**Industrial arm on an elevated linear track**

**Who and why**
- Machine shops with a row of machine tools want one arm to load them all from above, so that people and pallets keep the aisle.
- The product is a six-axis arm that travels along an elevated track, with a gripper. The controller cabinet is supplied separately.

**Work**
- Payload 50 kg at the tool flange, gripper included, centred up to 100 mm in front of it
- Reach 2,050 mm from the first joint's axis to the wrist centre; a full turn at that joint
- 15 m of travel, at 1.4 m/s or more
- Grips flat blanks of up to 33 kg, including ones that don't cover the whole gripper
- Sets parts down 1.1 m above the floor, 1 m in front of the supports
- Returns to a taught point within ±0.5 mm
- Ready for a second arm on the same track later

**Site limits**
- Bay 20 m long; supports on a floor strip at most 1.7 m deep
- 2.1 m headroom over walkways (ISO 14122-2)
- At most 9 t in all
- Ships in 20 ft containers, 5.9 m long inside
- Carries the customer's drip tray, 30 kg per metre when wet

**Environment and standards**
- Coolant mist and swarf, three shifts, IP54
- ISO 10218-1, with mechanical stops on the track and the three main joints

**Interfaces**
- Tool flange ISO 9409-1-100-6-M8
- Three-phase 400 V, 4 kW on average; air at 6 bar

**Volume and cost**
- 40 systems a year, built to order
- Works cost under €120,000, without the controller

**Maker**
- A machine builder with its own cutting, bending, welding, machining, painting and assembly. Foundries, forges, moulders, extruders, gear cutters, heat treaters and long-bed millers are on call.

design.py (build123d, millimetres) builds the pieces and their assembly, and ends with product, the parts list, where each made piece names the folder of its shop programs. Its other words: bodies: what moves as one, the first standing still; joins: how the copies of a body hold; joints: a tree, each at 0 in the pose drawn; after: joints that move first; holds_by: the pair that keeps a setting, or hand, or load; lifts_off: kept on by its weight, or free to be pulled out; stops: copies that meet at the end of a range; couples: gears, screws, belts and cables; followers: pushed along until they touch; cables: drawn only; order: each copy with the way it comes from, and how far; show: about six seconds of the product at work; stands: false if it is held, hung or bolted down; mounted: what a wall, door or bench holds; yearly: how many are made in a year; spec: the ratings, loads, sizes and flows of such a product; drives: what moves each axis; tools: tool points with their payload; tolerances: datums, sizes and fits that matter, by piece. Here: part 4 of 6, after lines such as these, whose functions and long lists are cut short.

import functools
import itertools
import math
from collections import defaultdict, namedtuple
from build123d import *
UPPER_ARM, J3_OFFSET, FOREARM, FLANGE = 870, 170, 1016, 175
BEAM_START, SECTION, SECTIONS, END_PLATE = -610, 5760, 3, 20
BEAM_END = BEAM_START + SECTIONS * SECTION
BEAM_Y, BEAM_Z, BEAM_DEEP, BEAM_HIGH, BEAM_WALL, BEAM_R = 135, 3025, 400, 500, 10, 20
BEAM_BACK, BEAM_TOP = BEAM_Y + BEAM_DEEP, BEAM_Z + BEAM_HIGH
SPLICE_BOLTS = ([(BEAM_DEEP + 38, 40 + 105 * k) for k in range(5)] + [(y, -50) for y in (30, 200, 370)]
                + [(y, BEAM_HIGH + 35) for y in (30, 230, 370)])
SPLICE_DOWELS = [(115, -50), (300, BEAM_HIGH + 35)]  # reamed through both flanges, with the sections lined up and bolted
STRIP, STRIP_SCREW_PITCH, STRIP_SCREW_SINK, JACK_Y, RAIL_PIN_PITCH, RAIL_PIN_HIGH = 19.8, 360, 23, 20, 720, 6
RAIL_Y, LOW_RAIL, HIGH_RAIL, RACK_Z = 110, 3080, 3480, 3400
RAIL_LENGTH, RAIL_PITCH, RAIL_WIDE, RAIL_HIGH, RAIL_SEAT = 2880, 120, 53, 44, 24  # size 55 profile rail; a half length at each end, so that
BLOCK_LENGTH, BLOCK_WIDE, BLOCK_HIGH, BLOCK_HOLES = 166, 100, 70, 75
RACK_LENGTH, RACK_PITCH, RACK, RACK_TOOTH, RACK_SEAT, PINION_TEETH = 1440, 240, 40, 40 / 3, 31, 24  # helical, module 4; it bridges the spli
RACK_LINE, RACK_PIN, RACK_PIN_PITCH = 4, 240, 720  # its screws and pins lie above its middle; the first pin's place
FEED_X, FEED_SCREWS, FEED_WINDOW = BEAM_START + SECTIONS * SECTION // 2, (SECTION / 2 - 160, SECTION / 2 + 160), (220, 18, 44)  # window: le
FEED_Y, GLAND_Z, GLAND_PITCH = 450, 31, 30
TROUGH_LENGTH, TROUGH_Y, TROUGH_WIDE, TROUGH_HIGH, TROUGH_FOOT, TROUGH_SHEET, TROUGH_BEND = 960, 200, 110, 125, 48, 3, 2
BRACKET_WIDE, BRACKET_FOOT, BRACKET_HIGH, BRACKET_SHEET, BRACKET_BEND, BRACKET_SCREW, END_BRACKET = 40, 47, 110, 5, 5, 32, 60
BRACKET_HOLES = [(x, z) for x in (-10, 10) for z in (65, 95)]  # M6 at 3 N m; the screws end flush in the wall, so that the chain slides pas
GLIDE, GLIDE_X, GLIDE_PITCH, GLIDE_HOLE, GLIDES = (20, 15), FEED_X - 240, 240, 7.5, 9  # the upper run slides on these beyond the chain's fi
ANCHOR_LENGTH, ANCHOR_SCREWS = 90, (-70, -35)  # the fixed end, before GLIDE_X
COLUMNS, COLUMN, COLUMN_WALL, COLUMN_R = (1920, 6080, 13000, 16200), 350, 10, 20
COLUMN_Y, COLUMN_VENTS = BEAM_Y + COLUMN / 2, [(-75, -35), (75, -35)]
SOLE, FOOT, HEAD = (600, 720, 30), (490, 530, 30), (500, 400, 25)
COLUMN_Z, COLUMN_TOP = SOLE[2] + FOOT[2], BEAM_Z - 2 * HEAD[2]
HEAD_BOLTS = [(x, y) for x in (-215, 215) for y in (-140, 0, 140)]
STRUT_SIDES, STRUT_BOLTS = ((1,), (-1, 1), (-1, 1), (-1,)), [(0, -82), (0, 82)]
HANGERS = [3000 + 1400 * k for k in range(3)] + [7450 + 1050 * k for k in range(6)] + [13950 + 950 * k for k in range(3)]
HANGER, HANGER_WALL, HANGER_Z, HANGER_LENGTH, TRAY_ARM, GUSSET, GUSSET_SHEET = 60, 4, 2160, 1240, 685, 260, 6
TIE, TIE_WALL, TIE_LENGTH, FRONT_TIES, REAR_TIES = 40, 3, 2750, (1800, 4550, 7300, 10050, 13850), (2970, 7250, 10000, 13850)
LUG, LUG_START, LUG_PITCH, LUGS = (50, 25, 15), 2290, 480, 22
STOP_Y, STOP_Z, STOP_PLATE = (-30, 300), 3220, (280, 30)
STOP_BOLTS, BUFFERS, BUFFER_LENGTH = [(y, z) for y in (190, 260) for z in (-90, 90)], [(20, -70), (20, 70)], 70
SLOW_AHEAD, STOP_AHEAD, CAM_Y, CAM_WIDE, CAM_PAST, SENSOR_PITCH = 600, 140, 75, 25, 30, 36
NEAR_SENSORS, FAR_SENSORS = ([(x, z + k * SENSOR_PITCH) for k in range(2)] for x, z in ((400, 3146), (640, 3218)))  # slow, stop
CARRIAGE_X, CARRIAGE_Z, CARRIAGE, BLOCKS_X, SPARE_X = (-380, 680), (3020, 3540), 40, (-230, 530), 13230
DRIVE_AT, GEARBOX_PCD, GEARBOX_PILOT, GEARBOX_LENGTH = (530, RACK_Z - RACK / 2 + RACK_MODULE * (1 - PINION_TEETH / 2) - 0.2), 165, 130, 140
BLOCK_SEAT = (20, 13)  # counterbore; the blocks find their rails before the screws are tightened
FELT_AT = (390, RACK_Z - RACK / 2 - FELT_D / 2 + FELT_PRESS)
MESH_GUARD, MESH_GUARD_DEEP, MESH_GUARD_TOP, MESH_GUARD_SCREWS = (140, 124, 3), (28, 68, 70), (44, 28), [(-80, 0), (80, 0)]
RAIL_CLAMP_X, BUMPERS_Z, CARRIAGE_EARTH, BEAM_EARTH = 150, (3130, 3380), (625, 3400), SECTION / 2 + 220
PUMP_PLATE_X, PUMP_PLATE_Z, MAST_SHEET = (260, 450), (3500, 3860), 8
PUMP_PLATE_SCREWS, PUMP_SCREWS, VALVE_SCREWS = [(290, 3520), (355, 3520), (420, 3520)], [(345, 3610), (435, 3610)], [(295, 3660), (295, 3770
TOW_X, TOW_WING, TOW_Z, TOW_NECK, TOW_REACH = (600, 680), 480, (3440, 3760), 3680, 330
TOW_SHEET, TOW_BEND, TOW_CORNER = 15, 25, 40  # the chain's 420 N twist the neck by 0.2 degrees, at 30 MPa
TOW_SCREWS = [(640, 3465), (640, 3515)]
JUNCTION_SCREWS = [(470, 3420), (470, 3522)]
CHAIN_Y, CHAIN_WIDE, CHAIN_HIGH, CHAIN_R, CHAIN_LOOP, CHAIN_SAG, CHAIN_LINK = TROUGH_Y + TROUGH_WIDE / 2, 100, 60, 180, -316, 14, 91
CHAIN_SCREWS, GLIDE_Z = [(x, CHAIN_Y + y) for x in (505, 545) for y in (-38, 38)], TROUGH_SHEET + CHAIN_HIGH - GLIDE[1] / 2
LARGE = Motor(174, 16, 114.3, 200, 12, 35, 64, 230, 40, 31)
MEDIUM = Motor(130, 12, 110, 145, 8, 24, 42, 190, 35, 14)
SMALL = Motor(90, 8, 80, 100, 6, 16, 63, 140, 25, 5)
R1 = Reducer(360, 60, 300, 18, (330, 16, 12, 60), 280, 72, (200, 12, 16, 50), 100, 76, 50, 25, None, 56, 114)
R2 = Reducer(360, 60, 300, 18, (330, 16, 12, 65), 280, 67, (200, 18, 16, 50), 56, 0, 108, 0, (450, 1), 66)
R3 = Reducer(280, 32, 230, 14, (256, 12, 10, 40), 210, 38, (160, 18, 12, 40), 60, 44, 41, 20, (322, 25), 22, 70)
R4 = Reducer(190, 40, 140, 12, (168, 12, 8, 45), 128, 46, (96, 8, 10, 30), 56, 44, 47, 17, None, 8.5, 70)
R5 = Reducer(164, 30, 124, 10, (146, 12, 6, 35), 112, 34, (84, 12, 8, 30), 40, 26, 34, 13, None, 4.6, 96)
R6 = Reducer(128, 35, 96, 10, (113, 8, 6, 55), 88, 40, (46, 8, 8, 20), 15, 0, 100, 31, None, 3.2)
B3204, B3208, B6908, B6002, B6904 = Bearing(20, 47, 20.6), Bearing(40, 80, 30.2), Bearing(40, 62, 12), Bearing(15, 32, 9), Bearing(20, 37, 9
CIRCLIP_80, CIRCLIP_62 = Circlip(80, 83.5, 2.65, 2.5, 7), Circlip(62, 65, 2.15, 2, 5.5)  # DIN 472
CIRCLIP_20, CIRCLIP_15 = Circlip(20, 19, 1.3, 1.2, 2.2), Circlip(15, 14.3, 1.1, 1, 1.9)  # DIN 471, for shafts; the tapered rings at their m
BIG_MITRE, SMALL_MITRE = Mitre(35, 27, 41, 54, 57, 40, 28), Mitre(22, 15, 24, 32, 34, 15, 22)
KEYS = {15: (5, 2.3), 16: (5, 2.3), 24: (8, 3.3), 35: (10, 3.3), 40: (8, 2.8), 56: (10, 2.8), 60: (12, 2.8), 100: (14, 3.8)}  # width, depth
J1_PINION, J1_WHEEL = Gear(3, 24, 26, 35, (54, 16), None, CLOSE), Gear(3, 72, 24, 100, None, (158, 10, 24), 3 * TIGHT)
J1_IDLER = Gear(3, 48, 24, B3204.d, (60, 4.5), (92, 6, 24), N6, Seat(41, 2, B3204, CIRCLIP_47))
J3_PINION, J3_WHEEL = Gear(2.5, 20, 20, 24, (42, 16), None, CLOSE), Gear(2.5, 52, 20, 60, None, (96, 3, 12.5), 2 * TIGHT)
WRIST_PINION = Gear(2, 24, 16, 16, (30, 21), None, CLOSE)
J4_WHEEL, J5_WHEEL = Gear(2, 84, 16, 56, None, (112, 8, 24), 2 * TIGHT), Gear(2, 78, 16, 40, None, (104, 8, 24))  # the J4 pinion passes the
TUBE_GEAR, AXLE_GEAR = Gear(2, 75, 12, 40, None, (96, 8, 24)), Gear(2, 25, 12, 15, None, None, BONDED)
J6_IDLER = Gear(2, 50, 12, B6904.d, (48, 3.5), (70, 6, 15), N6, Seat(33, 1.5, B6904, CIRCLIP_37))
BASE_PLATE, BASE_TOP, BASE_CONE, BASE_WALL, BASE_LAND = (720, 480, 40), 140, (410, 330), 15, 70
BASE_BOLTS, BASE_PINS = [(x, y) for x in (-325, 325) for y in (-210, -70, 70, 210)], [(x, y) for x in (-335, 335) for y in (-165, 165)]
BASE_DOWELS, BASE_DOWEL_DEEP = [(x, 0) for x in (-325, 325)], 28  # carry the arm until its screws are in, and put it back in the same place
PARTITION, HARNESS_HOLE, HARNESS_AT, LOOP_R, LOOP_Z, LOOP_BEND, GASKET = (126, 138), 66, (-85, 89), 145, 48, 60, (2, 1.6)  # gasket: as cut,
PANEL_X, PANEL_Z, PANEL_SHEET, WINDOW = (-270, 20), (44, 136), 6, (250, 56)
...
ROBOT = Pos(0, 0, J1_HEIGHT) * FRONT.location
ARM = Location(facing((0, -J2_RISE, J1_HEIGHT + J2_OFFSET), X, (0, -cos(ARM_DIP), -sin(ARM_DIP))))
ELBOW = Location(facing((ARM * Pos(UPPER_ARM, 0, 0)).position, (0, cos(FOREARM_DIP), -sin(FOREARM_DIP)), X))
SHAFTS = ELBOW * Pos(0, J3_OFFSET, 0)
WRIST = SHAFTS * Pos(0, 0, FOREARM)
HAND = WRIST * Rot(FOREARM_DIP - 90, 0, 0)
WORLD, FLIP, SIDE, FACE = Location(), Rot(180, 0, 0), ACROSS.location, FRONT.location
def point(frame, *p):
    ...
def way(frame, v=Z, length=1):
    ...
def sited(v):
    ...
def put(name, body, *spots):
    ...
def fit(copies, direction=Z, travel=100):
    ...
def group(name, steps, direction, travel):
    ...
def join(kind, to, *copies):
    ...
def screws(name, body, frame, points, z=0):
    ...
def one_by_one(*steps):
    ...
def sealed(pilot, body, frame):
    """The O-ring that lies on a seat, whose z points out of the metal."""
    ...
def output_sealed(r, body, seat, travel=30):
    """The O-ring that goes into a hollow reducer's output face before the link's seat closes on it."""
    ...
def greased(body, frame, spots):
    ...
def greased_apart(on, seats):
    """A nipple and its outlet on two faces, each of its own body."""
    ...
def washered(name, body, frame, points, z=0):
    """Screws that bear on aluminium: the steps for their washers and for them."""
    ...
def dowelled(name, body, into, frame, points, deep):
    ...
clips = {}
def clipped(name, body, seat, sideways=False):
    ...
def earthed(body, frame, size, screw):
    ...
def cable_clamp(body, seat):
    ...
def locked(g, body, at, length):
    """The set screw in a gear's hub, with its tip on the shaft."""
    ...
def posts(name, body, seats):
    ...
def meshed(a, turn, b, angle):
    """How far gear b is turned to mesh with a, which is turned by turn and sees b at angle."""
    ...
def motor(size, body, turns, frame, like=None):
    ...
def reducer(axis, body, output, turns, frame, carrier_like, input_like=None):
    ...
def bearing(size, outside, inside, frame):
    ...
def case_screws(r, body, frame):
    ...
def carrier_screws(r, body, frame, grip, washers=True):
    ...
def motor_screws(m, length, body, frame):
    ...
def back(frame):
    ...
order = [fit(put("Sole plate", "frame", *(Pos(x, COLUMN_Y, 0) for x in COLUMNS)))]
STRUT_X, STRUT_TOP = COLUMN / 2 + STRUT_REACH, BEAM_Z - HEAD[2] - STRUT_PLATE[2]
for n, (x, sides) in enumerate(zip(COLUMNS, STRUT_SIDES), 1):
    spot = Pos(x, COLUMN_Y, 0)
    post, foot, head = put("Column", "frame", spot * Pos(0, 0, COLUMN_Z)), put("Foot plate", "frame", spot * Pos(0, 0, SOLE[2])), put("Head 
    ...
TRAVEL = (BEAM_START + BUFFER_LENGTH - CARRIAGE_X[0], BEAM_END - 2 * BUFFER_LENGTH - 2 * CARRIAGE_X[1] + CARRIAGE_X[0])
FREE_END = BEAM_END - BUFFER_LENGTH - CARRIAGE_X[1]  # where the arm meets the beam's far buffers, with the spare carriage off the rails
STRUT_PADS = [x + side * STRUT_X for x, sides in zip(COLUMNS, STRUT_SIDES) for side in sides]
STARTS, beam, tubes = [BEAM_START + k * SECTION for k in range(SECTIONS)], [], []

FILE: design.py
for n, x0 in enumerate(STARTS):
    tubes += put("Beam tube", "frame", Pos(x0, *BEAM_MIDDLE))
    steps = [fit(tubes[-1:]),
             fit(put("Mating flange" if n else "End plate", "frame", Pos(x0, BEAM_Y, BEAM_Z) * SIDE), -X),
             fit(put("Splice flange" if n < SECTIONS - 1 else "End plate", "frame", Pos(x0 + SECTION - END_PLATE, BEAM_Y, BEAM_Z) * SIDE), X),
             *(fit(put(name, "frame", Pos(x + TRAVEL[0], BEAM_Y, z) * FACE), -Y) for name, (x, z) in zip(("Slow cam", "Cam"), NEAR_SENSORS) if n == 0),
             *(fit(put(name, "frame", Pos(x + FREE_END, BEAM_Y, z) * FACE * Rot(0, 0, 180)), -Y)
               for name, (x, z) in zip(("Slow cam", "Cam"), FAR_SENSORS) if n == SECTIONS - 1),
             fit([copy for name, spots in (("Column pad", COLUMNS), ("Strut pad", STRUT_PADS))
                  for copy in put(name, "frame", *(Pos(x, COLUMN_Y, BEAM_Z - HEAD[2]) for x in spots if 0 < x - x0 < SECTION))], -Z)]
    join("weld", tubes[-1], *(copy for step in steps[1:] for copy in step["put"]))
    if n < SECTIONS - 1:
        dowels = put("Dowel 16x40", "frame", *(Pos(x0 + SECTION - END_PLATE, BEAM_Y + y, BEAM_Z + z) * SIDE for y, z in SPLICE_DOWELS))
        join("press", f"Splice flange-{n + 1}", *dowels)
        steps += [fit(dowels, X, 30)]
    beam += group(f"section {n + 1}", steps, X, 100)
    if n:
        splice = Pos(x0, BEAM_Y, BEAM_Z) * SIDE
        beam += [screws("Bolt M16x60", "frame", splice, SPLICE_BOLTS, END_PLATE),
                 fit(put("Nut M16", "frame", *(splice * Pos(y, z, -END_PLATE) * FLIP for y, z in SPLICE_BOLTS)), -X, 30)]
for (x0, tube), (row, z) in itertools.product(zip(STARTS, tubes), (("Low", LOW_RAIL), ("High", HIGH_RAIL))):
    seat = Pos(x0 + SECTION / 2, RAIL_Y + STRIP, z) * FACE
    strip, bed = put(f"{row} strip", "frame", seat), put(f"{row} bed", "frame", seat)
    join("glue", *bed, *strip, tube)
    beam += [*group(f"{row} strip at {x0}", [fit(strip), dowelled("Dowel", "frame", *strip, seat * Pos(0, 0, STRIP), RAIL_PINS, 20 - RAIL_PIN_HIGH)], -Y, 50),
             screws("Sunk screw M10x40", "frame", seat, STRIP_SCREWS, STRIP - (STRIP_SCREW_SINK - SUNK_HEAD * 10) / 2), {"put": bed, "in_place": "poured"}]
order += group("beam", beam, Z, 100)
order += [screws("Bolt M20x45", "frame", Pos(x, COLUMN_Y, COLUMN_TOP) * FLIP, HEAD_BOLTS) for x in COLUMNS]
order += [screws("Bolt M16x35", "frame", Pos(0, COLUMN_Y, STRUT_TOP) * FLIP, [(x, y) for x in STRUT_PADS]) for _, y in STRUT_BOLTS]

# ---------------------------------------------------------------- hanging frame for a drip tray
hangers = put("Hanger", "frame", *(Pos(x, BEAM_BACK + HANGER / 2, HANGER_Z) for x in HANGERS))
arms = put("Tray arm", "frame", *(Pos(x, BEAM_BACK, HANGER_Z + HANGER / 2) * FACE for x in HANGERS))
gussets = put("Gusset", "frame", *(Pos(x + HANGER / 2, BEAM_BACK + HANGER - 12, HANGER_Z + 12) * SIDE for x in HANGERS))
order += [fit(hangers, Y), fit(arms, -Z), fit(gussets, X, 20)]
for x, hanger, arm, gusset in zip(HANGERS, hangers, arms, gussets):
    join("weld", hanger, tubes[(x - BEAM_START) // SECTION], arm, gusset)
    join("weld", arm, gusset)
TIE_Y, TIE_Z = BEAM_BACK - TRAY_ARM - TIE / 2, HANGER_Z + HANGER / 2
for starts, y, on, side in ((FRONT_TIES, TIE_Y, arms, -Y), (REAR_TIES, BEAM_BACK + HANGER + TIE / 2, hangers, Y)):
    for x0 in starts:
        tie = put("Tie", "frame", Pos(x0, y, TIE_Z) * SIDE)
        join("weld", *tie, *(copy for x, copy in zip(HANGERS, on) if 0 < x - x0 < TIE_LENGTH))
        lugs = put("Tie lug", "frame", *(Pos(x, y, TIE_Z + TIE / 2) for x, _ in along(LUG_PITCH, LUGS * LUG_PITCH, first=LUG_START)
                                         if 25 < x - x0 < TIE_LENGTH - 25 and y == TIE_Y))
        join("weld", *tie, *lugs)
        order += [fit(tie, side)] + [fit(lugs)] * bool(lugs)

# ---------------------------------------------------------------- rails, racks, trough, blocks and stops
LENGTH = SECTIONS * SECTION
RAILS = [x for x, _ in along(RAIL_LENGTH, LENGTH - RAIL_LENGTH, first=BEAM_START + RAIL_LENGTH / 2)]
for x in (BEAM_START, *RAILS, BEAM_END - RAIL_LENGTH / 2):
    order += [fit(put("Rail" if x in RAILS else "End rail", "frame", *(Pos(x, RAIL_Y, z) * FACE for z in (LOW_RAIL, HIGH_RAIL))), -Y)]
order += [screws("Screw M14x40", "frame", Pos(BEAM_START, RAIL_Y, 0) * FACE, along(RAIL_PITCH, LENGTH, z), RAIL_SEAT) for z in (LOW_RAIL, HIGH_RAIL)]
RACKS, RACK_FACE = [x for x, _ in along(RACK_LENGTH, LENGTH - RACK_LENGTH, first=BEAM_START + RACK_LENGTH / 2)], Pos(BEAM_START, RAIL_Y, RACK_Z) * FACE
order += [fit(put("Rack" if x in RACKS else "End rack", "frame", Pos(x, RAIL_Y, RACK_Z) * FACE), -Y) for x in (BEAM_START, *RACKS, BEAM_END - RACK_LENGTH / 2)]
rack_pins = put("Dowel 8x55", "frame", *(RACK_FACE * Pos(x, y, RACK - 55) for x, y in along(RACK_PIN_PITCH, LENGTH, RACK_LINE, RACK_PIN)))
for k, pin in enumerate(rack_pins):  # reamed once the racks' joints are set with a gauge rack
    join("press", f"High strip-{k // len(RACK_PINS) + 1}", pin)
order += [screws("Screw M8x45", "frame", RACK_FACE, along(RACK_PITCH, LENGTH, RACK_LINE), RACK_SEAT), fit(rack_pins, -Y, 70)]
TOP, FEED, ANCHOR = Pos(BEAM_START, 0, BEAM_TOP), Pos(FEED_X, FEED_Y, BEAM_TOP), Pos(GLIDE_X, CHAIN_Y, CHAIN_FLOOR)
TROUGH_JOINTS = [x for x, _ in along(TROUGH_LENGTH, LENGTH, first=BEAM_START + TROUGH_LENGTH / 2)]


def trough_wall(x, side):
    """The foot of the trough's front (-1) or rear (1) wall, with y pointing out of the trough."""
    return Pos(x, CHAIN_Y + side * TROUGH_WIDE / 2, BEAM_TOP) * Rot(0, 0, 90 - 90 * side)


for side in (-1, 1):
    middles = [x + TROUGH_LENGTH / 2 for x in TROUGH_JOINTS[:-1]]
    brackets = [trough_wall(x, side) * Rot(0, 0, 180) for x in (BEAM_START + END_BRACKET, *TROUGH_JOINTS, BEAM_END - END_BRACKET)]
    glides = [Pos(GLIDE_X + k * TROUGH_LENGTH, CHAIN_Y + side * (TROUGH_WIDE / 2 - TROUGH_SHEET), BEAM_TOP + GLIDE_Z) * Rot(90 * side, 0, 0) for k in range(GLIDES)]
    order += [fit([copy for x in middles for copy in put("Feed trough" if (x, side) == (FEED_X, 1) else "Trough", "frame", trough_wall(x, side))]
                  + put("End trough", "frame", *(trough_wall(x, side) for x in (BEAM_START + TROUGH_LENGTH / 4, BEAM_END - TROUGH_LENGTH / 4))), Z, 200),
              fit(put("Trough bracket", "frame", *brackets), Y * side, 30),
              fit(put("Button screw M8x16", "frame", *(at * Pos(0, -BRACKET_SCREW, BRACKET_SHEET) for at in brackets)), Z, 30),
              fit(put("Button screw M6x8", "frame", *(at * FACE * Pos(x, z, BRACKET_SHEET) for at in brackets for x, z in BRACKET_HOLES)), Y * side, 20),
              fit(put("Glide strip", "frame", *glides), Z, 100),
              fit(put("Button screw M6x16", "frame", *(at * Pos(x, 0, -TROUGH_SHEET) * FLIP for at in glides for x, _ in along(GLIDE_PITCH, TROUGH_LENGTH))),
                  Y * side, 30)]
order += [fit(put("Edge grommet", "frame", trough_wall(FEED_X, 1)), Y, 20),
          fit(put("Chain anchor", "frame", ANCHOR), Z, 150), screws("Button screw M8x20", "frame", ANCHOR, [(x, 0) for x in ANCHOR_SCREWS], 6),
          fit(put("Feed box", "frame", FEED), Z, 200), screws("Button screw M8x16", "frame", TOP, [(SECTION + x, FEED_Y) for x in FEED_SCREWS], 4)]
BEAM_LUG, CARRIAGE_LUG = TOP * Pos(SECTION + BEAM_EARTH, FEED_Y, 0), FACE * Pos(*CARRIAGE_EARTH, 0)
order += earthed("frame", BEAM_LUG, 8, "Button screw M8x16")
for body, x0, side, spots in (("carriage", 0, -X, BLOCKS_X[::-1]), ("spare carriage", SPARE_X, X, BLOCKS_X)):
    for x in spots:
        run = x0 + x - BEAM_START if side == -X else BEAM_END - x0 - x
        order += [fit(put("Runner block", body, *(Pos(x0 + x, RAIL_Y, z) * FACE for z in (LOW_RAIL, HIGH_RAIL))), side, run + BLOCK_LENGTH)]
        if x0 and x < RAIL_CLAMP_X:
            order += [fit(put("Rail clamp", body, Pos(x0 + RAIL_CLAMP_X, RAIL_Y, HIGH_RAIL) * FACE), side, run)]
    order += [fit(put("Carriage plate", body, Pos(x0, 0, 0) * ROBOT), -Y),
              screws("Screw M12x40", body, Pos(x0, 0, 0) * FACE, BLOCK_SCREWS + RAIL_CLAMP_SCREWS * bool(x0), -BLOCK_SEAT[1])]
for x, side in ((BEAM_START, -1), (BEAM_END, 1)):
    outward = Location(facing((x, 0, STOP_Z), X * side, Y))
    steps = [fit(put("Stop plate", "frame", outward), X * side),
             fit(put("Buffer", "frame", *(outward * Pos(y, z, 0) * FLIP for y, z in BUFFERS)), X * -side, 30)]
    order += [*group(f"stop at {x}", steps, X * side, 150), screws("Bolt M16x50", "frame", outward, STOP_BOLTS, STOP_PLATE[1])]
SPARE_END = SPARE_X + CARRIAGE_X[0]
spare_cams = [fit(put("Cam block", "spare carriage", Pos(SPARE_END, CAM_Y, FAR_SENSORS[0][1] + SENSOR_PITCH / 2) * FACE), Y, 30),
              fit([copy for name, (_, z) in zip(("Spare slow cam", "Spare cam"), FAR_SENSORS) for copy in put(name, "spare carriage", Pos(SPARE_END, CAM_Y, z))], Y, 30),
              screws("Screw M10x100", "spare carriage", Pos(SPARE_X, 0, 0) * FACE, SPARE_CAM_SCREWS)]
order += [fit(put("Buffer", "spare carriage", *(facing((SPARE_END, CARRIAGE / 2, z), -X, Y).location for z in BUMPERS_Z)), -X, 30)]

# ---------------------------------------------------------------- track drive and what the carriage carries
GEARBOX = Location(facing((DRIVE_AT[0], 0, DRIVE_AT[1]), Y, -X))
TRACK_MOTOR, MAST = GEARBOX * Pos(0, 0, -GEARBOX_LENGTH), Pos(0, -MAST_SHEET, 0) * FACE
gearbox = put("Gearbox case", "carriage", GEARBOX) + put("Gearbox output", "track pinion", GEARBOX) + put("Gearbox input", "track rotor", GEARBOX)
pinion, track_motor = put("Track pinion", "track pinion", GEARBOX * Pos(0, 0, RAIL_Y - RACK)), motor("Medium", "carriage", "track rotor", TRACK_MOTOR)
join("press", gearbox[1], *pinion)
FELT = Location(facing((FELT_AT[0], CARRIAGE, FELT_AT[1]), Y, X))
felt = fit(put("Felt axle", "carriage", FELT) + put("Felt wheel", "felt wheel", FELT), Y, 30)
PINION_GUARD = Location(facing((DRIVE_AT[0], CARRIAGE, DRIVE_AT[1]), Z, Y))
pinion_guard = [fit(put("Pinion guard", "carriage", PINION_GUARD), Y, 30),
                screws("Screw M6x12", "carriage", PINION_GUARD * SIDE, MESH_GUARD_SCREWS, MESH_GUARD[2])]
for n, behind in enumerate(([felt, *pinion_guard], spare_cams), 1):
    plate_step = next(k for k, step in enumerate(order) if step.get("put") == [f"Carriage plate-{n}"])
    order[plate_step:plate_step + 1] = group(f"carriage plate {n}", [order[plate_step], *behind], -Y, 150)
PUMP, VALVE, JUNCTION = (frame * Pos(*((a + b) / 2 for a, b in zip(*spots)), 0) for frame,
                         spots in ((MAST, PUMP_SCREWS), (MAST, VALVE_SCREWS), (FACE, JUNCTION_SCREWS)))
order += [*group("track gearbox", [fit(gearbox), fit(pinion, Y, 60)], -Y, 150),
          screws("Screw M10x30", "carriage", GEARBOX * FLIP, circle_of(GEARBOX_PCD, 4), 14),
          fit(track_motor, -Y), motor_screws(MEDIUM, 25, "carriage", TRACK_MOTOR),
          fit(put("Sensor", "carriage", *(FACE * Pos(x, z, 0) for x, z in NEAR_SENSORS + FAR_SENSORS)), -Y),
          fit(put("Cable chain", "chain", Pos(0, CHAIN_Y, 0)) + put("Chain end", "carriage", Pos(0, CHAIN_Y, 0)), Z, 200),
          fit(put("Pump plate", "carriage", FACE) + put("Towing bracket", "carriage", WORLD), -Y, 400),
          screws("Screw M10x25", "carriage", MAST, PUMP_PLATE_SCREWS), screws("Screw M10x40", "carriage", FACE, TOW_SCREWS, TOW_SHEET),
          screws("Screw M6x25", "carriage", WORLD, CHAIN_SCREWS, TOW_Z[1] + TOW_SHEET),
          fit(put("Oil pump", "carriage", PUMP) + put("Oil distributor", "carriage", VALVE) + put("Junction box", "carriage", JUNCTION), -Y),
          screws("Screw M6x12", "carriage", MAST, PUMP_SCREWS, 6), screws("Screw M6x35", "carriage", MAST, VALVE_SCREWS, 28),
          screws("Screw M6x16", "carriage", FACE, JUNCTION_SCREWS, 4),
          *earthed("carriage", CARRIAGE_LUG, 6, "Screw M6x12")]

# ---------------------------------------------------------------- wrist, built aside
ALONG_J5, CROSS = WRIST * SIDE, WRIST * SIDE * Pos(0, CROSS_Z, 0) * Rot(0, 0, meshed(TUBE_GEAR, 0, TUBE_GEAR, 270))
J5, J6, BAND_AT, CHEEK = WRIST * J5_PLANE.location, HAND * J6_PLANE.location, HAND * BAND_PLANE.location, WRIST * CHEEK_PLANE.location
J6_IDLER_TURN = meshed(AXLE_GEAR, 0, J6_IDLER, 270)
J6_IDLER_AT, J6_CROSS = ALONG_J5 * Pos(0, CROSS_Z / 2, 0), ALONG_J5 * Pos(0, CROSS_Z, 0) * Rot(0, 0, meshed(J6_IDLER, J6_IDLER_TURN, AXLE_GEAR, 270))


def geared(shaft, body, frame, key_z, d, name, at, direction):
    """The steps that key a hub to its shaft: a mitre gear is pushed on and locked by its set screw, an axle gear slides on with compound, the others are pressed on."""
    key, gear = put(f"Key {KEYS[d][0]} mm", body, frame * Pos(0, 0, key_z)), put(name, body, at)
    bevel = {"Mitre gear 28": BIG_MITRE, "Mitre gear 22": SMALL_MITRE}.get(name)
    join("press", *shaft, *key)
    if not bevel:
        join("glue" if name == "Axle gear" else "press", *shaft, *gear)
    return [fit(key, way(frame, X), 8), fit(gear, direction, 60), *([locked(bevel, body, at, 6)] if bevel else [])]


def seated(rings, shaft, housing=None):
    """Inner rings are pressed on. An outer ring slides into a housing that stands, and is fast in one that turns."""
    join("press", shaft, rings[1])
    if housing:
        join("glue", housing, rings[0])
    return rings


def circlipped(clip, body, at, direction, travel=20):
    return fit(put(f"Circlip {clip.bore}", body, at), direction, travel)


def idler_on_bearing(name, g, size, on, at):
    """The outer ring is pressed in against the gear's shoulder, and its circlip follows. The inner ring stands still under the load, and slides onto its pin."""
    rings = bearing(size, name, on, at * Pos(0, 0, g.seat.shoulder))
    join("press", f"{name}-1", rings[0])
    return [fit(put(name, name, at)), fit(rings, way(at), 40), circlipped(g.seat.clip, name, at * Pos(0, 0, g.seat.shoulder + g.seat.bearing.wide), way(at))]


def shimmed(bore, body, at, direction):
    return fit(put(f"Shim {bore}", body, at), direction, 50)


def small_mitre(shaft, body, apex, frame, key_z):
    """The shim that sets the mesh, then the gear."""
    return [shimmed(15, body, apex * Pos(0, 0, SMALL_MITRE.end), back(apex)), *geared(shaft, body, frame, key_z, 15, "Mitre gear 22", apex, back(apex))]


wrist_housing, cross_tube, cross_shaft = put("Wrist housing", "forearm", WRIST), put("Cross tube", "J5 cross", CROSS), put("Cross shaft", "J6 cross", J6_CROSS)
near, far = (seated(bearing("6002", "J5 cross", "J6 cross", CROSS * Pos(0, 0, x)), *cross_shaft, *cross_tube) for x in CROSS_BEARINGS_X)
cross = [fit(cross_tube), fit(seated(bearing("3208", "forearm", "J5 cross", CROSS * Pos(0, 0, CROSS_BEARING_X)), *cross_tube), X, 70),
         *geared(cross_tube, "J5 cross", CROSS, CROSS_TUBE_KEYS[0], 40, "Mitre gear 28", CROSS, -X),
         *group("cross shaft", [fit(cross_shaft), fit(near, -X, 45), *small_mitre(cross_shaft, "J6 cross", J6_CROSS, J6_CROSS, CROSS_SHAFT_KEYS[0])], -X, 150),
         fit(far, X, 45)]
j5 = reducer("J5", "forearm", "hand", "J5 input", J5, HAND * HAND_PLANE.location, ALONG_J5)
axle, j6 = put("Wrist axle", "J6 axle", ALONG_J5), reducer("J6", "hand", "flange", "J6 input", J6, HAND)
cheek_cover, j5_gear = put("Cheek cover", "forearm", CHEEK), put("Tube gear", "J5 input", ALONG_J5 * Pos(0, 0, TUBE_GEAR_X))
j6_idler_pin, CIRCLIP_AT = put("J6 idler pin", "forearm", J6_IDLER_AT), CROSS * Pos(0, 0, CROSS_BEARING_X + B3208.wide)
j6_idler = idler_on_bearing("J6 idler", J6_IDLER, "6904", "forearm",
                            J6_IDLER_AT * Pos(0, 0, AXLE_GEAR_X + J6_IDLER.wide) * Rot(0, 0, J6_IDLER_TURN) * FLIP)
join("press", j5[2], *j5_gear)
join("press", *cheek_cover, *j6_idler_pin)
wrist = [fit(wrist_housing), *group("cross shafts", cross, X, 170), circlipped(CIRCLIP_80, "forearm", CIRCLIP_AT, X, 60),
         fit(put("Gear spacer", "J5 cross", CIRCLIP_AT), X, 60),
         sealed(R5.pilot, "forearm", J5), fit(j5, -X, 200), case_screws(R5, "forearm", J5), fit(j5_gear, X, 60),
         *geared(cross_tube, "J5 cross", CROSS, CROSS_TUBE_KEYS[1], 40, "Tube gear", CROSS * Pos(0, 0, TUBE_GEAR_X), X),
         output_sealed(R5, "hand", HAND * HAND_PLANE.location), fit(put("J6 housing", "hand", HAND), -X, 200),
         *carrier_screws(R5, "hand", HAND * HAND_PLANE.location, 16),
         *group("axle", [fit(axle), *geared(axle, "J6 axle", ALONG_J5, AXLE_KEYS[0], 15, "Mitre gear 22", ALONG_J5 * FLIP, -X),
                         shimmed(15, "J6 axle", ALONG_J5 * Pos(0, 0, -NEAR), -X),
                         fit(seated(bearing("6002", "hand", "J6 axle", ALONG_J5 * Pos(0, 0, -MITRE_SEAT)), *axle), -X, 30)], -X, 260),
         # The axle's far end is still open, and stands on a drift while its second bearing is pressed on.
         *geared(axle, "J6 axle", ALONG_J5, AXLE_KEYS[1], 15, "Axle gear", ALONG_J5 * Pos(0, 0, AXLE_GEAR_X), X),
         shimmed(15, "J6 axle", ALONG_J5 * Pos(0, 0, AXLE_GEAR_X + AXLE_GEAR.wide), X),
         fit(seated(bearing("6002", "forearm", "J6 axle", ALONG_J5 * Pos(0, 0, AXLE_BEARING_X)), *axle), X, 30),
         *group("axle cap", [fit(put("Axle cap", "hand", BAND_AT)),
                             dowelled("Dowel 12x120", "hand", "Axle cap-1", BAND_AT * TORQUE_PIN_SEAT.location, [(0, 0)], TORQUE_PIN_DEEP)], -X, 60),
         fit(put("Wrist cap", "hand", BAND_AT * Pos(0, 0, HAND_X[0] - BAND_X)), -X, 30),
         *washered("Screw M8x65", "hand", BAND_AT, circle_of(140, 6, start=0), HAND_X[0] - BAND_X + WRIST_CAP - WRIST_CAP_SEAT),
         shimmed(15, "J6 cross", J6_CROSS * Pos(0, 0, FAR + B6002.wide), X),
         *geared(cross_shaft, "J6 cross", J6_CROSS, CROSS_SHAFT_KEYS[1], 15, "Axle gear", J6_CROSS * Pos(0, 0, AXLE_GEAR_X), X),
         circlipped(CIRCLIP_15, "J6 cross", J6_CROSS * Pos(0, 0, CROSS_SHAFT_CLIP), X),
         *group("J6 reducer", [fit(j6), fit(sealed(R6.pilot, "hand", J6)["put"], back(HAND), 110), fit(put("J6 holder", "hand", HAND), back(HAND), 110),
                               fit(seated(bearing("6002", "hand", "J6 input", HAND * Pos(0, 0, NEAR)), j6[2]), back(HAND), 45),
                               *small_mitre(j6[2:], "J6 input", HAND, HAND, MITRE_KEY)], way(HAND), 130),
         case_screws(R6, "hand", J6), dowelled("Dowel 5x16", "forearm", *wrist_housing, CHEEK, CHEEK_DOWELS, 8),
         *group("cheek cover", [fit(cheek_cover), fit(j6_idler_pin, -X, 40), *group("J6 idler", j6_idler, -X, 30),
                                circlipped(CIRCLIP_20, "forearm", J6_IDLER_AT * Pos(0, 0, J6_IDLER_RING_X) * FLIP, -X)], X, 50),
         *washered("Screw M6x30", "forearm", CHEEK, CHEEK_SCREWS, CHEEK_COVER), greased("forearm", CHEEK * Pos(0, 0, CHEEK_COVER), GREASE_CHEEK),
         *greased_apart(["forearm"] * 2, [WRIST * seat.location for seat in GREASE_CROSS]),
         *greased_apart(["hand"] * 2, [HAND * seat.location for seat in GREASE_HAND]),
         clipped("cheek", "forearm", CHEEK * Pos(*CHEEK_CLIP, CHEEK_COVER) * Rot(0, 0, 90)),
         fit(put("Tool flange", "flange", HAND), way(HAND), 30), screws("Screw M8x20", "flange", HAND, circle_of(*R6.out[:2]), FLANGE - 14.5)]

# ---------------------------------------------------------------- elbow and forearm
AHEAD, ALONG_J3, J3, J4 = way(ELBOW), ELBOW * SIDE, ELBOW * J3_PLANE.location, ELBOW * J4_PLANE.location
J3_MOTOR = ELBOW * facing(J3_MOTOR_PLANE.origin, X, -Z).location
J4_MOTOR, J5_MOTOR, J6_MOTOR = (ELBOW * facing(plane.origin, Z, x).location for plane, x in ((J4_MOTOR_PLANE, Y), (J5_MOTOR_PLANE, Y), (J6_MOTOR_PLANE, X)))
J3_PINION_AT = ALONG_J3 * Pos(*J3_MOTOR_AT, J3_GEAR_X + J3_WHEEL.wide) * Rot(0, 0, meshed(J3_WHEEL, 0, J3_PINION, 270)) * FLIP
J4_PINION_AT = ELBOW * Pos(*J4_MOTOR_AT, J4_GEAR_Z + J4_WHEEL.wide) * Rot(0, 0, meshed(J4_WHEEL, 0, WRIST_PINION, J4_MOTOR_ANGLE)) * FLIP
J5_PINION_AT = ELBOW * Pos(*J5_MOTOR_AT, J5_GEAR_Z + J5_WHEEL.wide) * Rot(0, 0, meshed(J5_WHEEL, 0, WRIST_PINION, J5_MOTOR_ANGLE)) * FLIP
motors = {"track": track_motor}


def motor_with_pinion(axis, size, m, length, body, frame, name, g, at):
    """The pinion slides onto the motor's key and comes out with the motor."""
    motors[axis], gear = motor(size, body, f"{axis} rotor", frame, at), put(name, f"{axis} rotor", at)
    return [sealed(m.pilot, body, frame * FLIP), *group(f"{axis} motor", [fit(motors[axis]), fit(gear, way(frame), 60), locked(g, f"{axis} rotor", at, 8)],
                                                        back(frame), 90), *one_by_one(motor_screws(m, length, body, frame))]


elbow_housing, j3_tube = put("Elbow housing", "elbow", ELBOW), put("J3 cable tube", "elbow", ALONG_J3)
j3, j3_wheel = reducer("J3", "elbow", "upper arm", "J3 input", J3, ARM), put("J3 wheel", "J3 input", ALONG_J3 * Pos(0, 0, J3_GEAR_X))
j4, j4_wheel = reducer("J4", "elbow", "forearm", "J4 input", J4, J4), put("J4 wheel", "J4 input", SHAFTS * Pos(0, 0, J4_GEAR_Z))
drive_tube, drive_shaft, adapter = put("Drive tube", "J5 tube", SHAFTS), put("Drive shaft", "J6 rotor", SHAFTS), put("Forearm adapter", "forearm", SHAFTS)

j3_liner, j4_seal = put("J3 liner", "elbow", ALONG_J3 * Pos(0, 0, J3_TUBE[2]) * FLIP), put("Shaft seal", "forearm", SHAFTS * Pos(0, 0, ADAPTER.inside[2][1]))
carrier, motors["J6"] = put("Bearing carrier", "forearm", WRIST * Pos(0, 0, WRIST_Z)), motor("Small", "elbow", "J6 rotor", J6_MOTOR, SHAFTS)
APEX = WRIST * Pos(0, 0, CROSS_Z) * FLIP
join("press", *elbow_housing, *j3_tube)
join("press", *j3_tube, *j3_liner)
coupling, cross_pin = put("Coupling", "J6 rotor", SHAFTS), put("Cross pin", "J6 rotor", SHAFTS * CROSS_PIN_PLANE.location * Pos(0, 0, -13))
join("press", *cross_pin, *drive_shaft, *coupling)
join("press", *adapter, *j4_seal)
join("press", j3[2], *j3_wheel)
join("press", j4[2], *j4_wheel)
GUARD = ELBOW * GUARD_PLANE.location
guard, guard_bracket = put("Coil guard", "elbow", SHAFTS), put("Guard bracket", "elbow", GUARD)
join("weld", *guard, *guard_bracket)
TUBE_BEARING = SHAFTS * Pos(0, 0, TUBE_SHOULDERS[1])
rear_screws = washered("Screw M8x35", "forearm", SHAFTS, circle_of(FOREARM_PCD[0], 8), FOREARM_Z[0] + FOREARM_FLANGES[0][1])
front_screws = washered("Screw M8x40", "forearm", SHAFTS * FLIP, circle_of(FOREARM_PCD[1], 8), FOREARM_FLANGES[1][1] - FOREARM_Z[1])
elbow = [fit(elbow_housing), fit(j3_tube, X, 130), fit(j3_liner, -X, 25), greased("elbow", ELBOW * ELBOW_DRUM_BACK.location, GREASE_J3),
         fit(put("Hose grommet", "elbow", ELBOW * Pos(*AIR_PORT, ELBOW_WALL[0])), AHEAD, 25), sealed(R3.pilot, "elbow", J3),
         *group("J3 reducer", [fit(j3), fit(j3_wheel, -X, 40)], X, 130), case_screws(R3, "elbow", J3),
         *motor_with_pinion("J4", "Small", SMALL, 20, "elbow", J4_MOTOR, "Wrist pinion", WRIST_PINION, J4_PINION_AT),
         *motor_with_pinion("J5", "Small", SMALL, 20, "elbow", J5_MOTOR, "Wrist pinion", WRIST_PINION, J5_PINION_AT),
         *motor_with_pinion("J3", "Medium", MEDIUM, 25, "elbow", J3_MOTOR, "J3 pinion", J3_PINION, J3_PINION_AT),
         *group("J5 tube", [fit(drive_tube), *geared(drive_tube, "J5 tube", SHAFTS, DRIVE_TUBE_KEYS[0], 40, "J5 wheel", SHAFTS * Pos(0, 0, J5_GEAR_Z),
                                                     back(ELBOW)),
                            shimmed(40, "J5 tube", SHAFTS * Pos(0, 0, POCKET[0]), back(ELBOW)),
                            fit(seated(bearing("6908", "elbow", "J5 tube", SHAFTS * Pos(0, 0, POCKET[0] - B6908.wide)), *drive_tube), back(ELBOW), 30)],
                AHEAD, 800),
         dowelled("Dowel", "elbow", *elbow_housing, ELBOW * Pos(0, 0, LID_Z), LID_DOWELS, 10),
         *group("gear lid", [fit(put("Gear lid", "elbow", ELBOW)), sealed(R4.pilot, "elbow", J4), fit(j4, AHEAD, 80), case_screws(R4, "elbow", J4),
                             fit(j4_wheel, back(ELBOW), 40),
                             greased("elbow", ELBOW * Pos(0, 0, J4_SEAT), GREASE_LID)], AHEAD, 760),
         *washered("Screw M8x45", "elbow", ELBOW, LID_SCREWS, J4_SEAT),
         output_sealed(R4, "forearm", SHAFTS * Pos(0, 0, J4_SEAT + R4.face) * FLIP, 660), fit(adapter, AHEAD, 660), fit(j4_seal, AHEAD, 640),
         *washered("Screw M10x30", "forearm", SHAFTS, circle_of(*R4.out[:2]), FOREARM_Z[0] - 6),
         fit(put("Forearm", "forearm", SHAFTS), AHEAD, 640), *one_by_one(*rear_screws),
         *group("coil guard", [fit(guard), fit(guard_bracket, -X, 20)], AHEAD, 640), screws("Screw M6x16", "elbow", GUARD, GUARD_SCREWS, GUARD_BRACKET[2]),
         clipped("guard", "elbow", GUARD * facing((0, 0, COIL_Z[0] - J4_SEAT), Y, X).location, sideways=True), clipped("coil", "forearm", SHAFTS * COIL_SEAT.location),
         fit(carrier, AHEAD, 190), fit(seated(bearing("6908", "forearm", "J5 tube", TUBE_BEARING), *drive_tube), AHEAD, 80),
         circlipped(CIRCLIP_62, "forearm", TUBE_BEARING * Pos(0, 0, B6908.wide), AHEAD, 50), shimmed(40, "J5 tube", TUBE_BEARING * Pos(0, 0, B6908.wide), AHEAD),
         *geared(drive_tube, "J5 tube", SHAFTS, DRIVE_TUBE_KEYS[1], 40, "Mitre gear 28", APEX, AHEAD),
         *group("J6 shaft", [fit(drive_shaft), fit(coupling, back(ELBOW), 40), fit(cross_pin, way(SHAFTS, Y), 35),
                             fit(seated(bearing("6002", "J5 tube", "J6 rotor", APEX * Pos(0, 0, NEAR)), *drive_shaft, *drive_tube), AHEAD, 50),
                             *small_mitre(drive_shaft, "J6 rotor", APEX, SHAFTS, DRIVE_SHAFT_KEY)], AHEAD, 780),
         # The coupling shows in the motor's seat, where its keyway is seen and turned to the motor's key.
         sealed(SMALL.pilot, "elbow", J6_MOTOR * FLIP), fit(motors["J6"], back(ELBOW), 80), motor_screws(SMALL, 20, "elbow", J6_MOTOR),
         *group("wrist", wrist, AHEAD, 200), *one_by_one(*front_screws),
         clipped("forearm", "forearm", SHAFTS * Pos(*FOREARM_CLIP, FOREARM_Z[1] - FOREARM_FLANGES[1][1]) * FLIP * Rot(0, 0, 90)),
         *cable_clamp("elbow", ELBOW * ELBOW_CLAMP_SEAT.location), *posts("Elbow cover post", "elbow", [ELBOW * Pos(x, y, ELBOW_WALL[0]) * FLIP for x, y in ELBOW_POSTS])]

# ---------------------------------------------------------------- base, turret and upper arm
J1, J2, PANEL = ROBOT * J1_PLANE.location, ROBOT * J2_PLANE.location, ROBOT * PANEL_PLANE.offset(GASKET[1]).location
J1_MOTOR, J2_MOTOR = ROBOT * facing(J1_MOTOR_PLANE.origin, -Z, -X).location, ROBOT * facing(J2_MOTOR_PLANE.origin, X, Z).location
IDLER_TURN = meshed(J1_WHEEL, 0, J1_IDLER, J1_GEAR_ANGLE)
J1_PINION_AT = ROBOT * Pos(*J1_MOTOR_AT, J1_GEAR_Z - 1) * Rot(0, 0, meshed(J1_IDLER, IDLER_TURN, J1_PINION, J1_GEAR_ANGLE))
IDLER, HUB_CAP_AT, HEAD_CAP_AT = ROBOT * Pos(*J1_IDLER_AT, 0), ARM * HUB_CAP_PLANE.location, ARM * HEAD_CAP_PLANE.location
turret, base, j1_tube, seal = put("Turret", "turret", ROBOT), put("Base", "carriage", ROBOT), put("J1 cable tube", "carriage", ROBOT), put("J1 seal", "turret", ROBOT * Pos(0, 0, TUNNEL[1]))
idler_pin = put("Idler pin", "turret", IDLER)
idler = [*idler_on_bearing("J1 idler", J1_IDLER, "3204", "turret", IDLER * Pos(0, 0, J1_GEAR_Z) * Rot(0, 0, IDLER_TURN)),
         fit(put("Idler spacer", "turret", IDLER * Pos(0, 0, IDLER_BOSS_Z - IDLER_SPACER)), -Y, 20)]
j1, j1_wheel = reducer("J1", "turret", "carriage", "J1 input", J1, ROBOT, ROBOT), put("J1 wheel", "J1 input", ROBOT * Pos(0, 0, J1_GEAR_Z))
j2, motors["J2"] = reducer("J2", "turret", "upper arm", "J2 rotor", J2, ARM), motor("Large", "turret", "J2 rotor", J2_MOTOR, J2)
join("press", *turret, *idler_pin, *seal)
join("press", *base, *j1_tube)
upper_arm, j3_seal = put("Upper arm", "upper arm", ARM), put("Shaft seal", "upper arm", ARM * HEAD_PLANE.location * FLIP)
j1_bush = put("J1 cable clamp", "carriage", ROBOT * HARNESS_PLANE.location)
j1_liners = put("J1 liner", "carriage", ROBOT * Pos(0, 0, BASE_TOP - 27) * FLIP, ROBOT * Pos(0, 0, J1_TUBE[3]))
j3_bush = put("J3 cable clamp", "upper arm", ARM * Pos(UPPER_ARM, 0, HEAD_BUSH_Z))
join("press", *upper_arm, *j3_seal, *j3_bush)
join("press", *base, *j1_bush)
join("press", *j1_tube, *j1_liners)
join("press", j1[2], *j1_wheel)
bush_holder, turret_bush = put("Bush holder", "turret", ROBOT), put("J1 cable clamp", "turret", ROBOT * Pos(0, 0, BUSH_Z) * Rot(0, 0, BUSH_TURN))
join("press", *bush_holder, *turret_bush)
BASE_LUG = PANEL * Pos(*EARTH_AT, 0) * Rot(0, 0, 90) * FLIP
BOARD_FRAME, BATTERY = PANEL * Pos(BOARD_AT, 0, 0) * FLIP, ROBOT * Pos(*((a + b) / 2 for a, b in zip(*BATTERY_SCREWS)), BASE_PLATE[2])
TOGGLE_PIVOT, J3_STOP = ROBOT * PIVOT_PLANE.location, ARM * J3_PIN_SEAT.location


def connectors(half):
    return fit([copy for c in CONNECTORS for copy in put(f"{c.name} {half}", "carriage", PANEL * Pos(*c.at, PANEL_SHEET))], Z, 40)


def stop_pin(body, into, seat):
    pin, sleeve = put("Stop pin", body, seat), put("Stop sleeve", body, seat)
    join("glue", into, *pin)
    join("press", *pin, *sleeve)
    return [fit(pin, way(seat), STOP_DEEP + 10), fit(sleeve, way(seat), STOP_SLEEVE[1] + 10)]


j1_stop = [*(step for seat in J1_PIN_SEATS for step in stop_pin("carriage", *base, ROBOT * seat.location)),
           fit(put("J1 toggle", "J1 toggle", TOGGLE_PIVOT * Rot(0, 0, 180 + TOGGLE_SWING)), -Y, 40), fit(put("Shoulder screw", "carriage", TOGGLE_PIVOT), -Y, 60)]
j3_dowel, j3_ring = dowelled("Dowel 20x55", "upper arm", *upper_arm, J3_STOP, [(0, 0)], J3_DOWEL_DEEP), put("Stop ring", "upper arm", J3_STOP)
join("press", *j3_dowel["put"], *j3_ring)
arm_stops = [*stop_pin("upper arm", *upper_arm, ARM * J2_PIN_SEAT.location), j3_dowel, fit(j3_ring, way(J3_STOP), 30)]
panel = [fit(put("Connector plate", "carriage", PANEL)), connectors("socket"),
         fit(put("Air bulkhead", "carriage", PANEL * Pos(*AIR_AT, PANEL_SHEET)), Z, 30), *earthed("carriage", BASE_LUG, 6, "Screw M6x8"),
         fit(put("Lead grommet", "carriage", PANEL * Pos(*LEAD_AT, 0)), Z, 20),
         fit(put("Board post", "carriage", *(BOARD_FRAME * Pos(x, y, 0) for x, y in BOARD_HOLES)), -Z, 20),
         fit(put("Battery board", "carriage", BOARD_FRAME * Pos(0, 0, BOARD_POST)), -Z, 20),
         screws("Screw M3x6", "carriage", BOARD_FRAME, BOARD_HOLES, BOARD_POST + BOARD[2])]
robot = [fit(turret), fit(seal, Y, 90),
         {"group": "idler", "steps": idler},
         {"put": ["@idler"], "path": [sited((-J1_IDLER_AT[0], 0, -J1_IDLER_AT[1])), sited(Y * 120)]}, fit(idler_pin, Y, 90),
         sealed(R1.pilot, "turret", J1), *group("J1 reducer", [fit(j1), fit(j1_wheel, -Y, 50)], Y, 100), case_screws(R1, "turret", J1),
         output_sealed(R1, "carriage", ROBOT * BASE_PLANE.location),
         *group("base", [fit(base), fit(j1_tube, -Y, 60), fit(j1_liners[:1], Y, 20),
                         {"put": j1_bush, "path": [sited(Z * -28), sited(Y * 140)]}, *j1_stop], Y, 200),
         *carrier_screws(R1, "carriage", ROBOT * BASE_PLANE.location, 25, washers=False), fit(j1_liners[1:], -Y, 20),
         *motor_with_pinion("J1", "Large", LARGE, 35, "turret", J1_MOTOR, "J1 pinion", J1_PINION, J1_PINION_AT),
         fit(bush_holder, -Y, 20), screws("Screw M6x20", "turret", ROBOT, BUSH_SCREWS, TURRET_TOP + BUSH_HOLDER[1]), fit(turret_bush, -Y, 20),
         *cable_clamp("turret", ROBOT * TURRET_CLAMP_SEAT.location),
         sealed(R2.pilot, "turret", J2), fit(j2, X, 150), case_screws(R2, "turret", J2), sealed(LARGE.pilot, "turret", J2_MOTOR * FLIP),
         fit(motors["J2"], -X, 200), motor_screws(LARGE, 35, "turret", J2_MOTOR),
         greased("turret", ROBOT * TURRET_DECK.location, GREASE_J1),
         *greased_apart(("turret", "upper arm"), (ROBOT * DRUM_BACK.location * Pos(*GREASE_J2[0], 0), J2 * Pos(0, 0, R2.face))),
         *group("upper arm", [fit(upper_arm), *arm_stops], X, 50), *carrier_screws(R2, "upper arm", ARM * HUB_PLANE.location, 25),
         fit(j3_seal, -X, 20), sealed(R3.seal, "upper arm", ARM * HEAD_PLANE.location), *group("elbow", elbow, -X, 100),
         *carrier_screws(R3, "upper arm", ARM * HEAD_PLANE.location, 20), fit(j3_bush, X, 25),
         fit(put("Panel gasket", "carriage", ROBOT * PANEL_PLANE.location), Z, 20),
         *group("connector plate", panel, Z, 60), screws("Screw M6x16", "carriage", PANEL, PANEL_SCREWS, PANEL_SHEET),
         fit(put("Battery box", "carriage", BATTERY), -Y, 30), screws("Screw M6x12", "carriage", ROBOT, BATTERY_SCREWS, BASE_PLATE[2] + 4)]
order += [dowelled("Dowel 20x55", "carriage", "Carriage plate-1", ROBOT, BASE_DOWELS, BASE_DOWEL_DEEP), *group("robot", robot, -Y, 300),
          *one_by_one(screws("Screw M20x70", "carriage", ROBOT, BASE_BOLTS, BASE_PLATE[2] - 2)),
          connectors("plug"),
          *posts("Motor cover post", "turret", [ROBOT * facing((DRUM_X[0], y, z), -X, Y).location for y, z in MOTOR_POSTS]),
          fit(put("Motor cover", "turret", ROBOT), -X, 320),
          screws("Cover screw M8x20", "turret", ROBOT * facing((MOTOR_COVER_X[0], 0, 0), -X, Z).location, [(z, y) for y, z in MOTOR_POSTS]),
          fit(put("Elbow cover", "elbow", ELBOW), back(ELBOW), 300),
          fit(put("Cover screw M8x35", "elbow", *(ELBOW * Pos(x, y, post_seat(x)) * FLIP for x, y in ELBOW_POSTS)), back(ELBOW), 45),
          fit(put("Hub cap", "upper arm", HUB_CAP_AT) + put("Head cap", "upper arm", HEAD_CAP_AT), X, 30),
          fit(put("Hub grommet", "upper arm", HUB_CAP_AT), X, 20),
          screws("Button screw M6x12", "upper arm", HUB_CAP_AT, circle_of(HUB_CAP[1], 6), CAP_SHEET),
          screws("Button screw M6x25", "upper arm", HEAD_CAP_AT, circle_of(HEAD_CAP[1], 6), HEAD_DOME[0])]

# ---------------------------------------------------------------- gripper
TOOL = HAND * Pos(0, 0, FLANGE)
PLATE = TOOL * Pos(0, 0, SWIVEL[1])
BARS, EJECTOR = PLATE * Pos(0, TOOL_SHIFT, -TOOL_BAR), PLATE * Pos(0, EJECTOR_SCREWS[0][1], 0) * FLIP
CUPS = [BARS * Pos(x, y, 0) for x in (-BAR_X, BAR_X) for y in CUPS_Y]
FITTINGS = [cup * FLIP * Rot(0, 0, turn) for cup, turn in zip(CUPS, (-90, 90, -90, 90))]
centring_ring = put("Centring ring", "flange", PLATE)
join("press", "Tool plate-1", *centring_ring)
gripper = [fit(put("Tool plate", "flange", PLATE)), fit(put("Tool bar", "flange", *(BARS * Pos(x, 0, 0) for x in (-BAR_X, BAR_X))), Z, 30),
           *washered("Screw M8x30", "flange", BARS, [(x, y) for x in (-BAR_X, BAR_X) for y in BAR_SCREWS], TOOL_BAR + TOOL_PLATE[2]),
           fit(put("Cross bar", "flange", *(BARS * Pos(0, y, -TOOL_PLATE[2]) for y in (-CROSS_BAR_Y, CROSS_BAR_Y))), Z, 30),
           *washered("Screw M8x30", "flange", BARS * FLIP, [(x, y) for x in (-BAR_X, BAR_X) for y in (-CROSS_BAR_Y, CROSS_BAR_Y)], TOOL_PLATE[2]),
           fit(put("Suction cup", "flange", *(cup * Pos(0, 0, TOOL_BAR) for cup in CUPS)), -Z, 30),
           fit(put("Hose fitting", "flange", *FITTINGS), Z, 40), fit(centring_ring, Z, 20), dowelled("Dowel", "flange", "Tool plate-1", PLATE * FLIP, [TOOL_DOWEL], 10),
           fit(put("Ejector", "flange", EJECTOR), Z, 60), screws("Screw M6x16", "flange", EJECTOR, [(x, 0) for x, _ in EJECTOR_SCREWS], 6)]
order += [dowelled("Dowel", "flange", "Tool flange-1", TOOL, [TOOL_DOWEL], 10),
          fit(put("Swivel rotor", "flange", TOOL) + put("Swivel ring", "hand", TOOL), -Z, 60),
          *group("gripper", gripper, -Z, 120), *washered("Screw M8x80", "flange", PLATE, TOOL_SCREWS, TOOL_PLATE[2])]


# ================================================================ cables
def at(body, frame, p, heading):
    return [body, point(frame, *p), way(frame, Vector(*heading))]


def beside(route, u, v):
    """A route shifted sideways by u and v, so that cables lie in a bundle."""
    shifted, last = [], Vector(*route[0][2])
    side = (Y if abs(last.Y) < 0.9 else X).cross(last).cross(last).normalized()
    for body, p, heading in route:
        new = Vector(*heading)
        if last.cross(new).length > 1e-3:
            side = side.rotate(Axis((0, 0, 0), last.cross(new)), last.get_angle(new))
        last = new
        shifted.append([body, [round(c, 2) for c in Vector(*p) + side * u + new.cross(side) * v], heading])
    return shifted


def laid(body, frame, r, *places):
    """A run of straight legs from place to place, with bends of radius r."""
    places = [Vector(*p) for p in places]
    legs = [(b - a).normalized() for a, b in zip(places, places[1:])]
    run = [(places[0], legs[0])]
    for corner, before, after in zip(places[1:], legs, legs[1:]):
        turn, axis = before.get_angle(after), Axis((0, 0, 0), before.cross(after))
        spoke, parts = before.rotate(axis, -90) * r, math.ceil(turn / 50)
        centre = corner - before * r * sin(turn / 2) / cos(turn / 2) - spoke
        run += [(centre + spoke.rotate(axis, turn * k / parts), before.rotate(axis, turn * k / parts)) for k in range(parts + 1)]
    run.append((places[-1], legs[-1]))
    kept = [spot for spot, (ahead, _) in zip(run[1:], run[2:]) if min((spot[0] - ahead).length, (spot[0] - places[0]).length) > 3]
    return [at(body, frame, p, heading) for p, heading in (run[0], *kept, run[-1])]


def cable(d, *route, finish="black rubber"):
    return {"d": d, "finish": finish, "through": [[body, sited(p), sited(heading)] for body, p, heading in route]}


def power_plug(body, frame, m, out=0):
    """The plugs are angled: this cable comes along the motor, from its flange."""
    return at(body, frame, (0, m.square / 2 + 8, 30 - m.body + m.square * 0.11 + out), (0, 0, -1))


def signal_plug(body, frame, m, out=0):
    return at(body, frame, (0, m.square * 0.32 + 10 + out, -m.body - m.cap / 2), (0, -1, 0))


def lug_end(body, frame, screw):
    return at(body, frame, (2 * screw + 4, 0, 4), (-1, 0, 0))


def header(plug, heading):
    return at("carriage", BOARD_FRAME, (*plug, BOARD_POST + BOARD[2]), (0, 0, heading))


def through_clip(name, heading=1):
    body, seat = clips[name]
    return at(body, seat, (0, 0, CLIP_EYE), (heading, 0, 0))


def coil():
    """The spiral's turns between its two clamps; they wind up or open as J4 turns."""
    (z0, z1), quarters = COIL_Z, round(4 * COIL_TURNS)
    rise = (z1 - z0) / quarters
    return [at("elbow" if k < quarters / 2 else "forearm", SHAFTS, (*polar(COIL_R, 180 + 90 * k), z0 + rise * k), (*polar(COIL_R * math.pi / 2, 270 + 90 * k), rise))
            for k in range(1, quarters)]


def lower_run(y, z):
    return [at("frame", WORLD, (GLIDE_X - ANCHOR_LENGTH, y, CHAIN_LOW + z), (-1, 0, 0)), at("chain", WORLD, (CHAIN_TAIL, y, CHAIN_LOW + z), (-1, 0, 0))]


def upper_run(y, z):
    return [at(body, Pos(0, y, 0) * FACE, (*polar(-z, 90 - CHAIN_SAG, end), 0), (*polar(1, -CHAIN_SAG), 0))
            for body, end in (("chain", CHAIN_CREST), ("carriage", CHAIN_TOWED))]


def through_chain(gland, y, z):
    x = FEED_X + GLAND_PITCH * (gland - 3)
    bow = [at("chain", Pos(0, y, 0) * FACE, (*polar(CHAIN_R - 2 - z, a, CHAIN_CENTRE), 0), (sin(a), -cos(a), 0)) for a in (270, 225, 180, 135)]
    return [at("frame", FEED, (x - FEED_X, -63, GLAND_Z), (0, -1, 0)), at("frame", WORLD, (x - 4, TROUGH_Y + TROUGH_WIDE, BEAM_TOP + GLAND_Z), (-0.3, -1, 0)),
            at("frame", WORLD, (x - 75, y, CHAIN_LOW + z - 3), (-1, 0, 0)), *lower_run(y, z), *bow, *upper_run(y, z),
            at("carriage", Pos(0, y, 0) * FACE, (*polar(-z, 90 - CHAIN_SAG, polar(-50, -CHAIN_SAG, CHAIN_END)), 0), (*polar(1, -CHAIN_SAG), 0)),
            at("carriage", WORLD, (TOW_WING + 85, y, CHAIN_END[1] - 4 - z), (1, 0, 0)),
            *(at("carriage", WORLD, (TOW_X[1] + y - 205, past, CHAIN_END[1] - 6 - z), (0, -1, 0)) for past in (110, -10))]


EARTH = "green plastic"
cables = [cable(CHAIN_HIGH - 2, *run(CHAIN_Y, 0), finish="black plastic") for run in (lower_run, upper_run)]
for k, ((x, _), d, y) in enumerate(zip(SOCKETS, (20, 20, 16), (226, 248, 268))):  # the three cables to the base
    x = PANEL_PLANE.origin.X - x
    cables.append(cable(d, *through_chain(5 - k, y, -8), at("carriage", WORLD, (660, -120 - 21 * k, 3640), (-0.5, -0.2, -0.8)),
                        at("carriage", WORLD, (450, -150 - 21 * k, 3520), (-1, 0, 0)),
                        at("carriage", WORLD, (130, -150 - 21 * k, 3590), (-1, 0.1, 0.5)), at("carriage", WORLD, (x + 80, -100, 3735 - 21 * k), (-1, 0.1, 0)),
                        at("carriage", PANEL, (SOCKETS[k][0], 0, PANEL_SHEET + 120), (0, 0, -1))))

cables += [cable(8, *through_chain(6, 248, 12), at("carriage", WORLD, (660, -180, 3640), (-0.5, -0.2, -0.8)),
                 at("carriage", WORLD, (450, -210, 3520), (-1, 0, 0)),
                 at("carriage", WORLD, (130, -210, 3590), (-1, 0.1, 0.5)), at("carriage", WORLD, (-120, -130, 3690), (-1, 0.1, 0)),
                 at("carriage", PANEL, (*AIR_AT, PANEL_SHEET + 24), (0, 0, -1))),
           cable(6, at("frame", FEED, (140, 25, 30), (1, 0, 0)), at("frame", BEAM_LUG, (45, 15, 20), (0, -1, -0.5)), lug_end("frame", BEAM_LUG, 8),
                 finish=EARTH),
           cable(4, at("carriage", JUNCTION, (110, -40, 30), (1, 0, 0)), at("carriage", CARRIAGE_LUG, (38, 15, 15), (0, -1, -0.4)),
                 lug_end("carriage", CARRIAGE_LUG, 6), finish=EARTH),
           cable(4, at("carriage", PANEL, (*SOCKETS[0], -12), (0, 0, -1)), at("carriage", BASE_LUG, (32, 0, 20), (0, 0, -1)), lug_end("carriage", BASE_LUG, 6),
                 finish=EARTH),
           cable(12, *through_chain(0, 284, -8), at("carriage", WORLD, (720, -80, 3640), (-0.4, -0.4, -0.8)), power_plug("carriage", TRACK_MOTOR, MEDIUM, 70),
                 power_plug("carriage", TRACK_MOTOR, MEDIUM)),
           cable(8, *through_chain(1, 284, 12), at("carriage", WORLD, (730, -220, 3620), (-0.3, -0.6, -0.7)), signal_plug("carriage", TRACK_MOTOR, MEDIUM, 70),
                 signal_plug("carriage", TRACK_MOTOR, MEDIUM)),
           cable(8, *through_chain(2, 268, 12), at("carriage", WORLD, (690, -60, 3640), (-0.7, 0, -0.7)), at("carriage", JUNCTION, (85, 60, 40), (0, -1, 0))),
           cable(6, at("carriage", JUNCTION, (35, 60, 55), (0, 1, 0)), at("carriage", PUMP, (36, 25, 55), (-1, 0, 0))),
           cable(4, at("carriage", PUMP, (-36, 25, 60), (-1, 0, 0)), at("carriage", VALVE, (0, -95, 25), (-1, 0.3, 0)),
                 at("carriage", VALVE, (0, -65, 13), (0, 1, 0)), finish="clear"),
           *(cable(5, at("carriage", FACE, (x, z, 22), (0, 0, 1)), at("carriage", FACE, (x + 10 * k, 3330, 60), (0, 1, 0)),
                   at("carriage", JUNCTION, (110, -20 * k, 50), (-1, 0, 0))) for k, (x, z) in enumerate(FAR_SENSORS)),
           *(cable(5, at("carriage", FACE, (x, z, 22), (0, 0, 1)), at("carriage", FACE, (x + 10 * k, 3330, 60), (0, 1, 0)),
                   at("carriage", JUNCTION, (12, -20 * k, 50), (1, 0, 0))) for k, (x, z) in enumerate(NEAR_SENSORS)),
           cable(4, at("carriage", BATTERY, (-64, 20, 30), (-1, 0.3, 0)), at("carriage", PANEL, (LEAD_AT[0] - 50, 0, 45), (1, 0, 0)),
                 at("carriage", PANEL, (*LEAD_AT, 15), (0, 0, -1)),
                 at("carriage", PANEL, (*LEAD_AT, -25), (0, 0, -1)), at("carriage", BOARD_FRAME, (5, 0, 48), (-1, 0, 0)), header(BOARD_PLUGS[0], -1)),
           *(cable(3, header(plug, 1), at("carriage", BOARD_FRAME, (42, plug[1] * 1.5, 42), (1, 0, 0)), at("carriage", PANEL, (*SOCKETS[2], -12), (0, 0, 1)))
             for plug in BOARD_PLUGS[1:])]
OILED = [*((x + side * BLOCK_LENGTH / 2, z, -side) for z in (LOW_RAIL, HIGH_RAIL) for x, side in zip(BLOCKS_X, (1, -1))), (FELT_AT[0] - 12, FELT_AT[1], 1)]
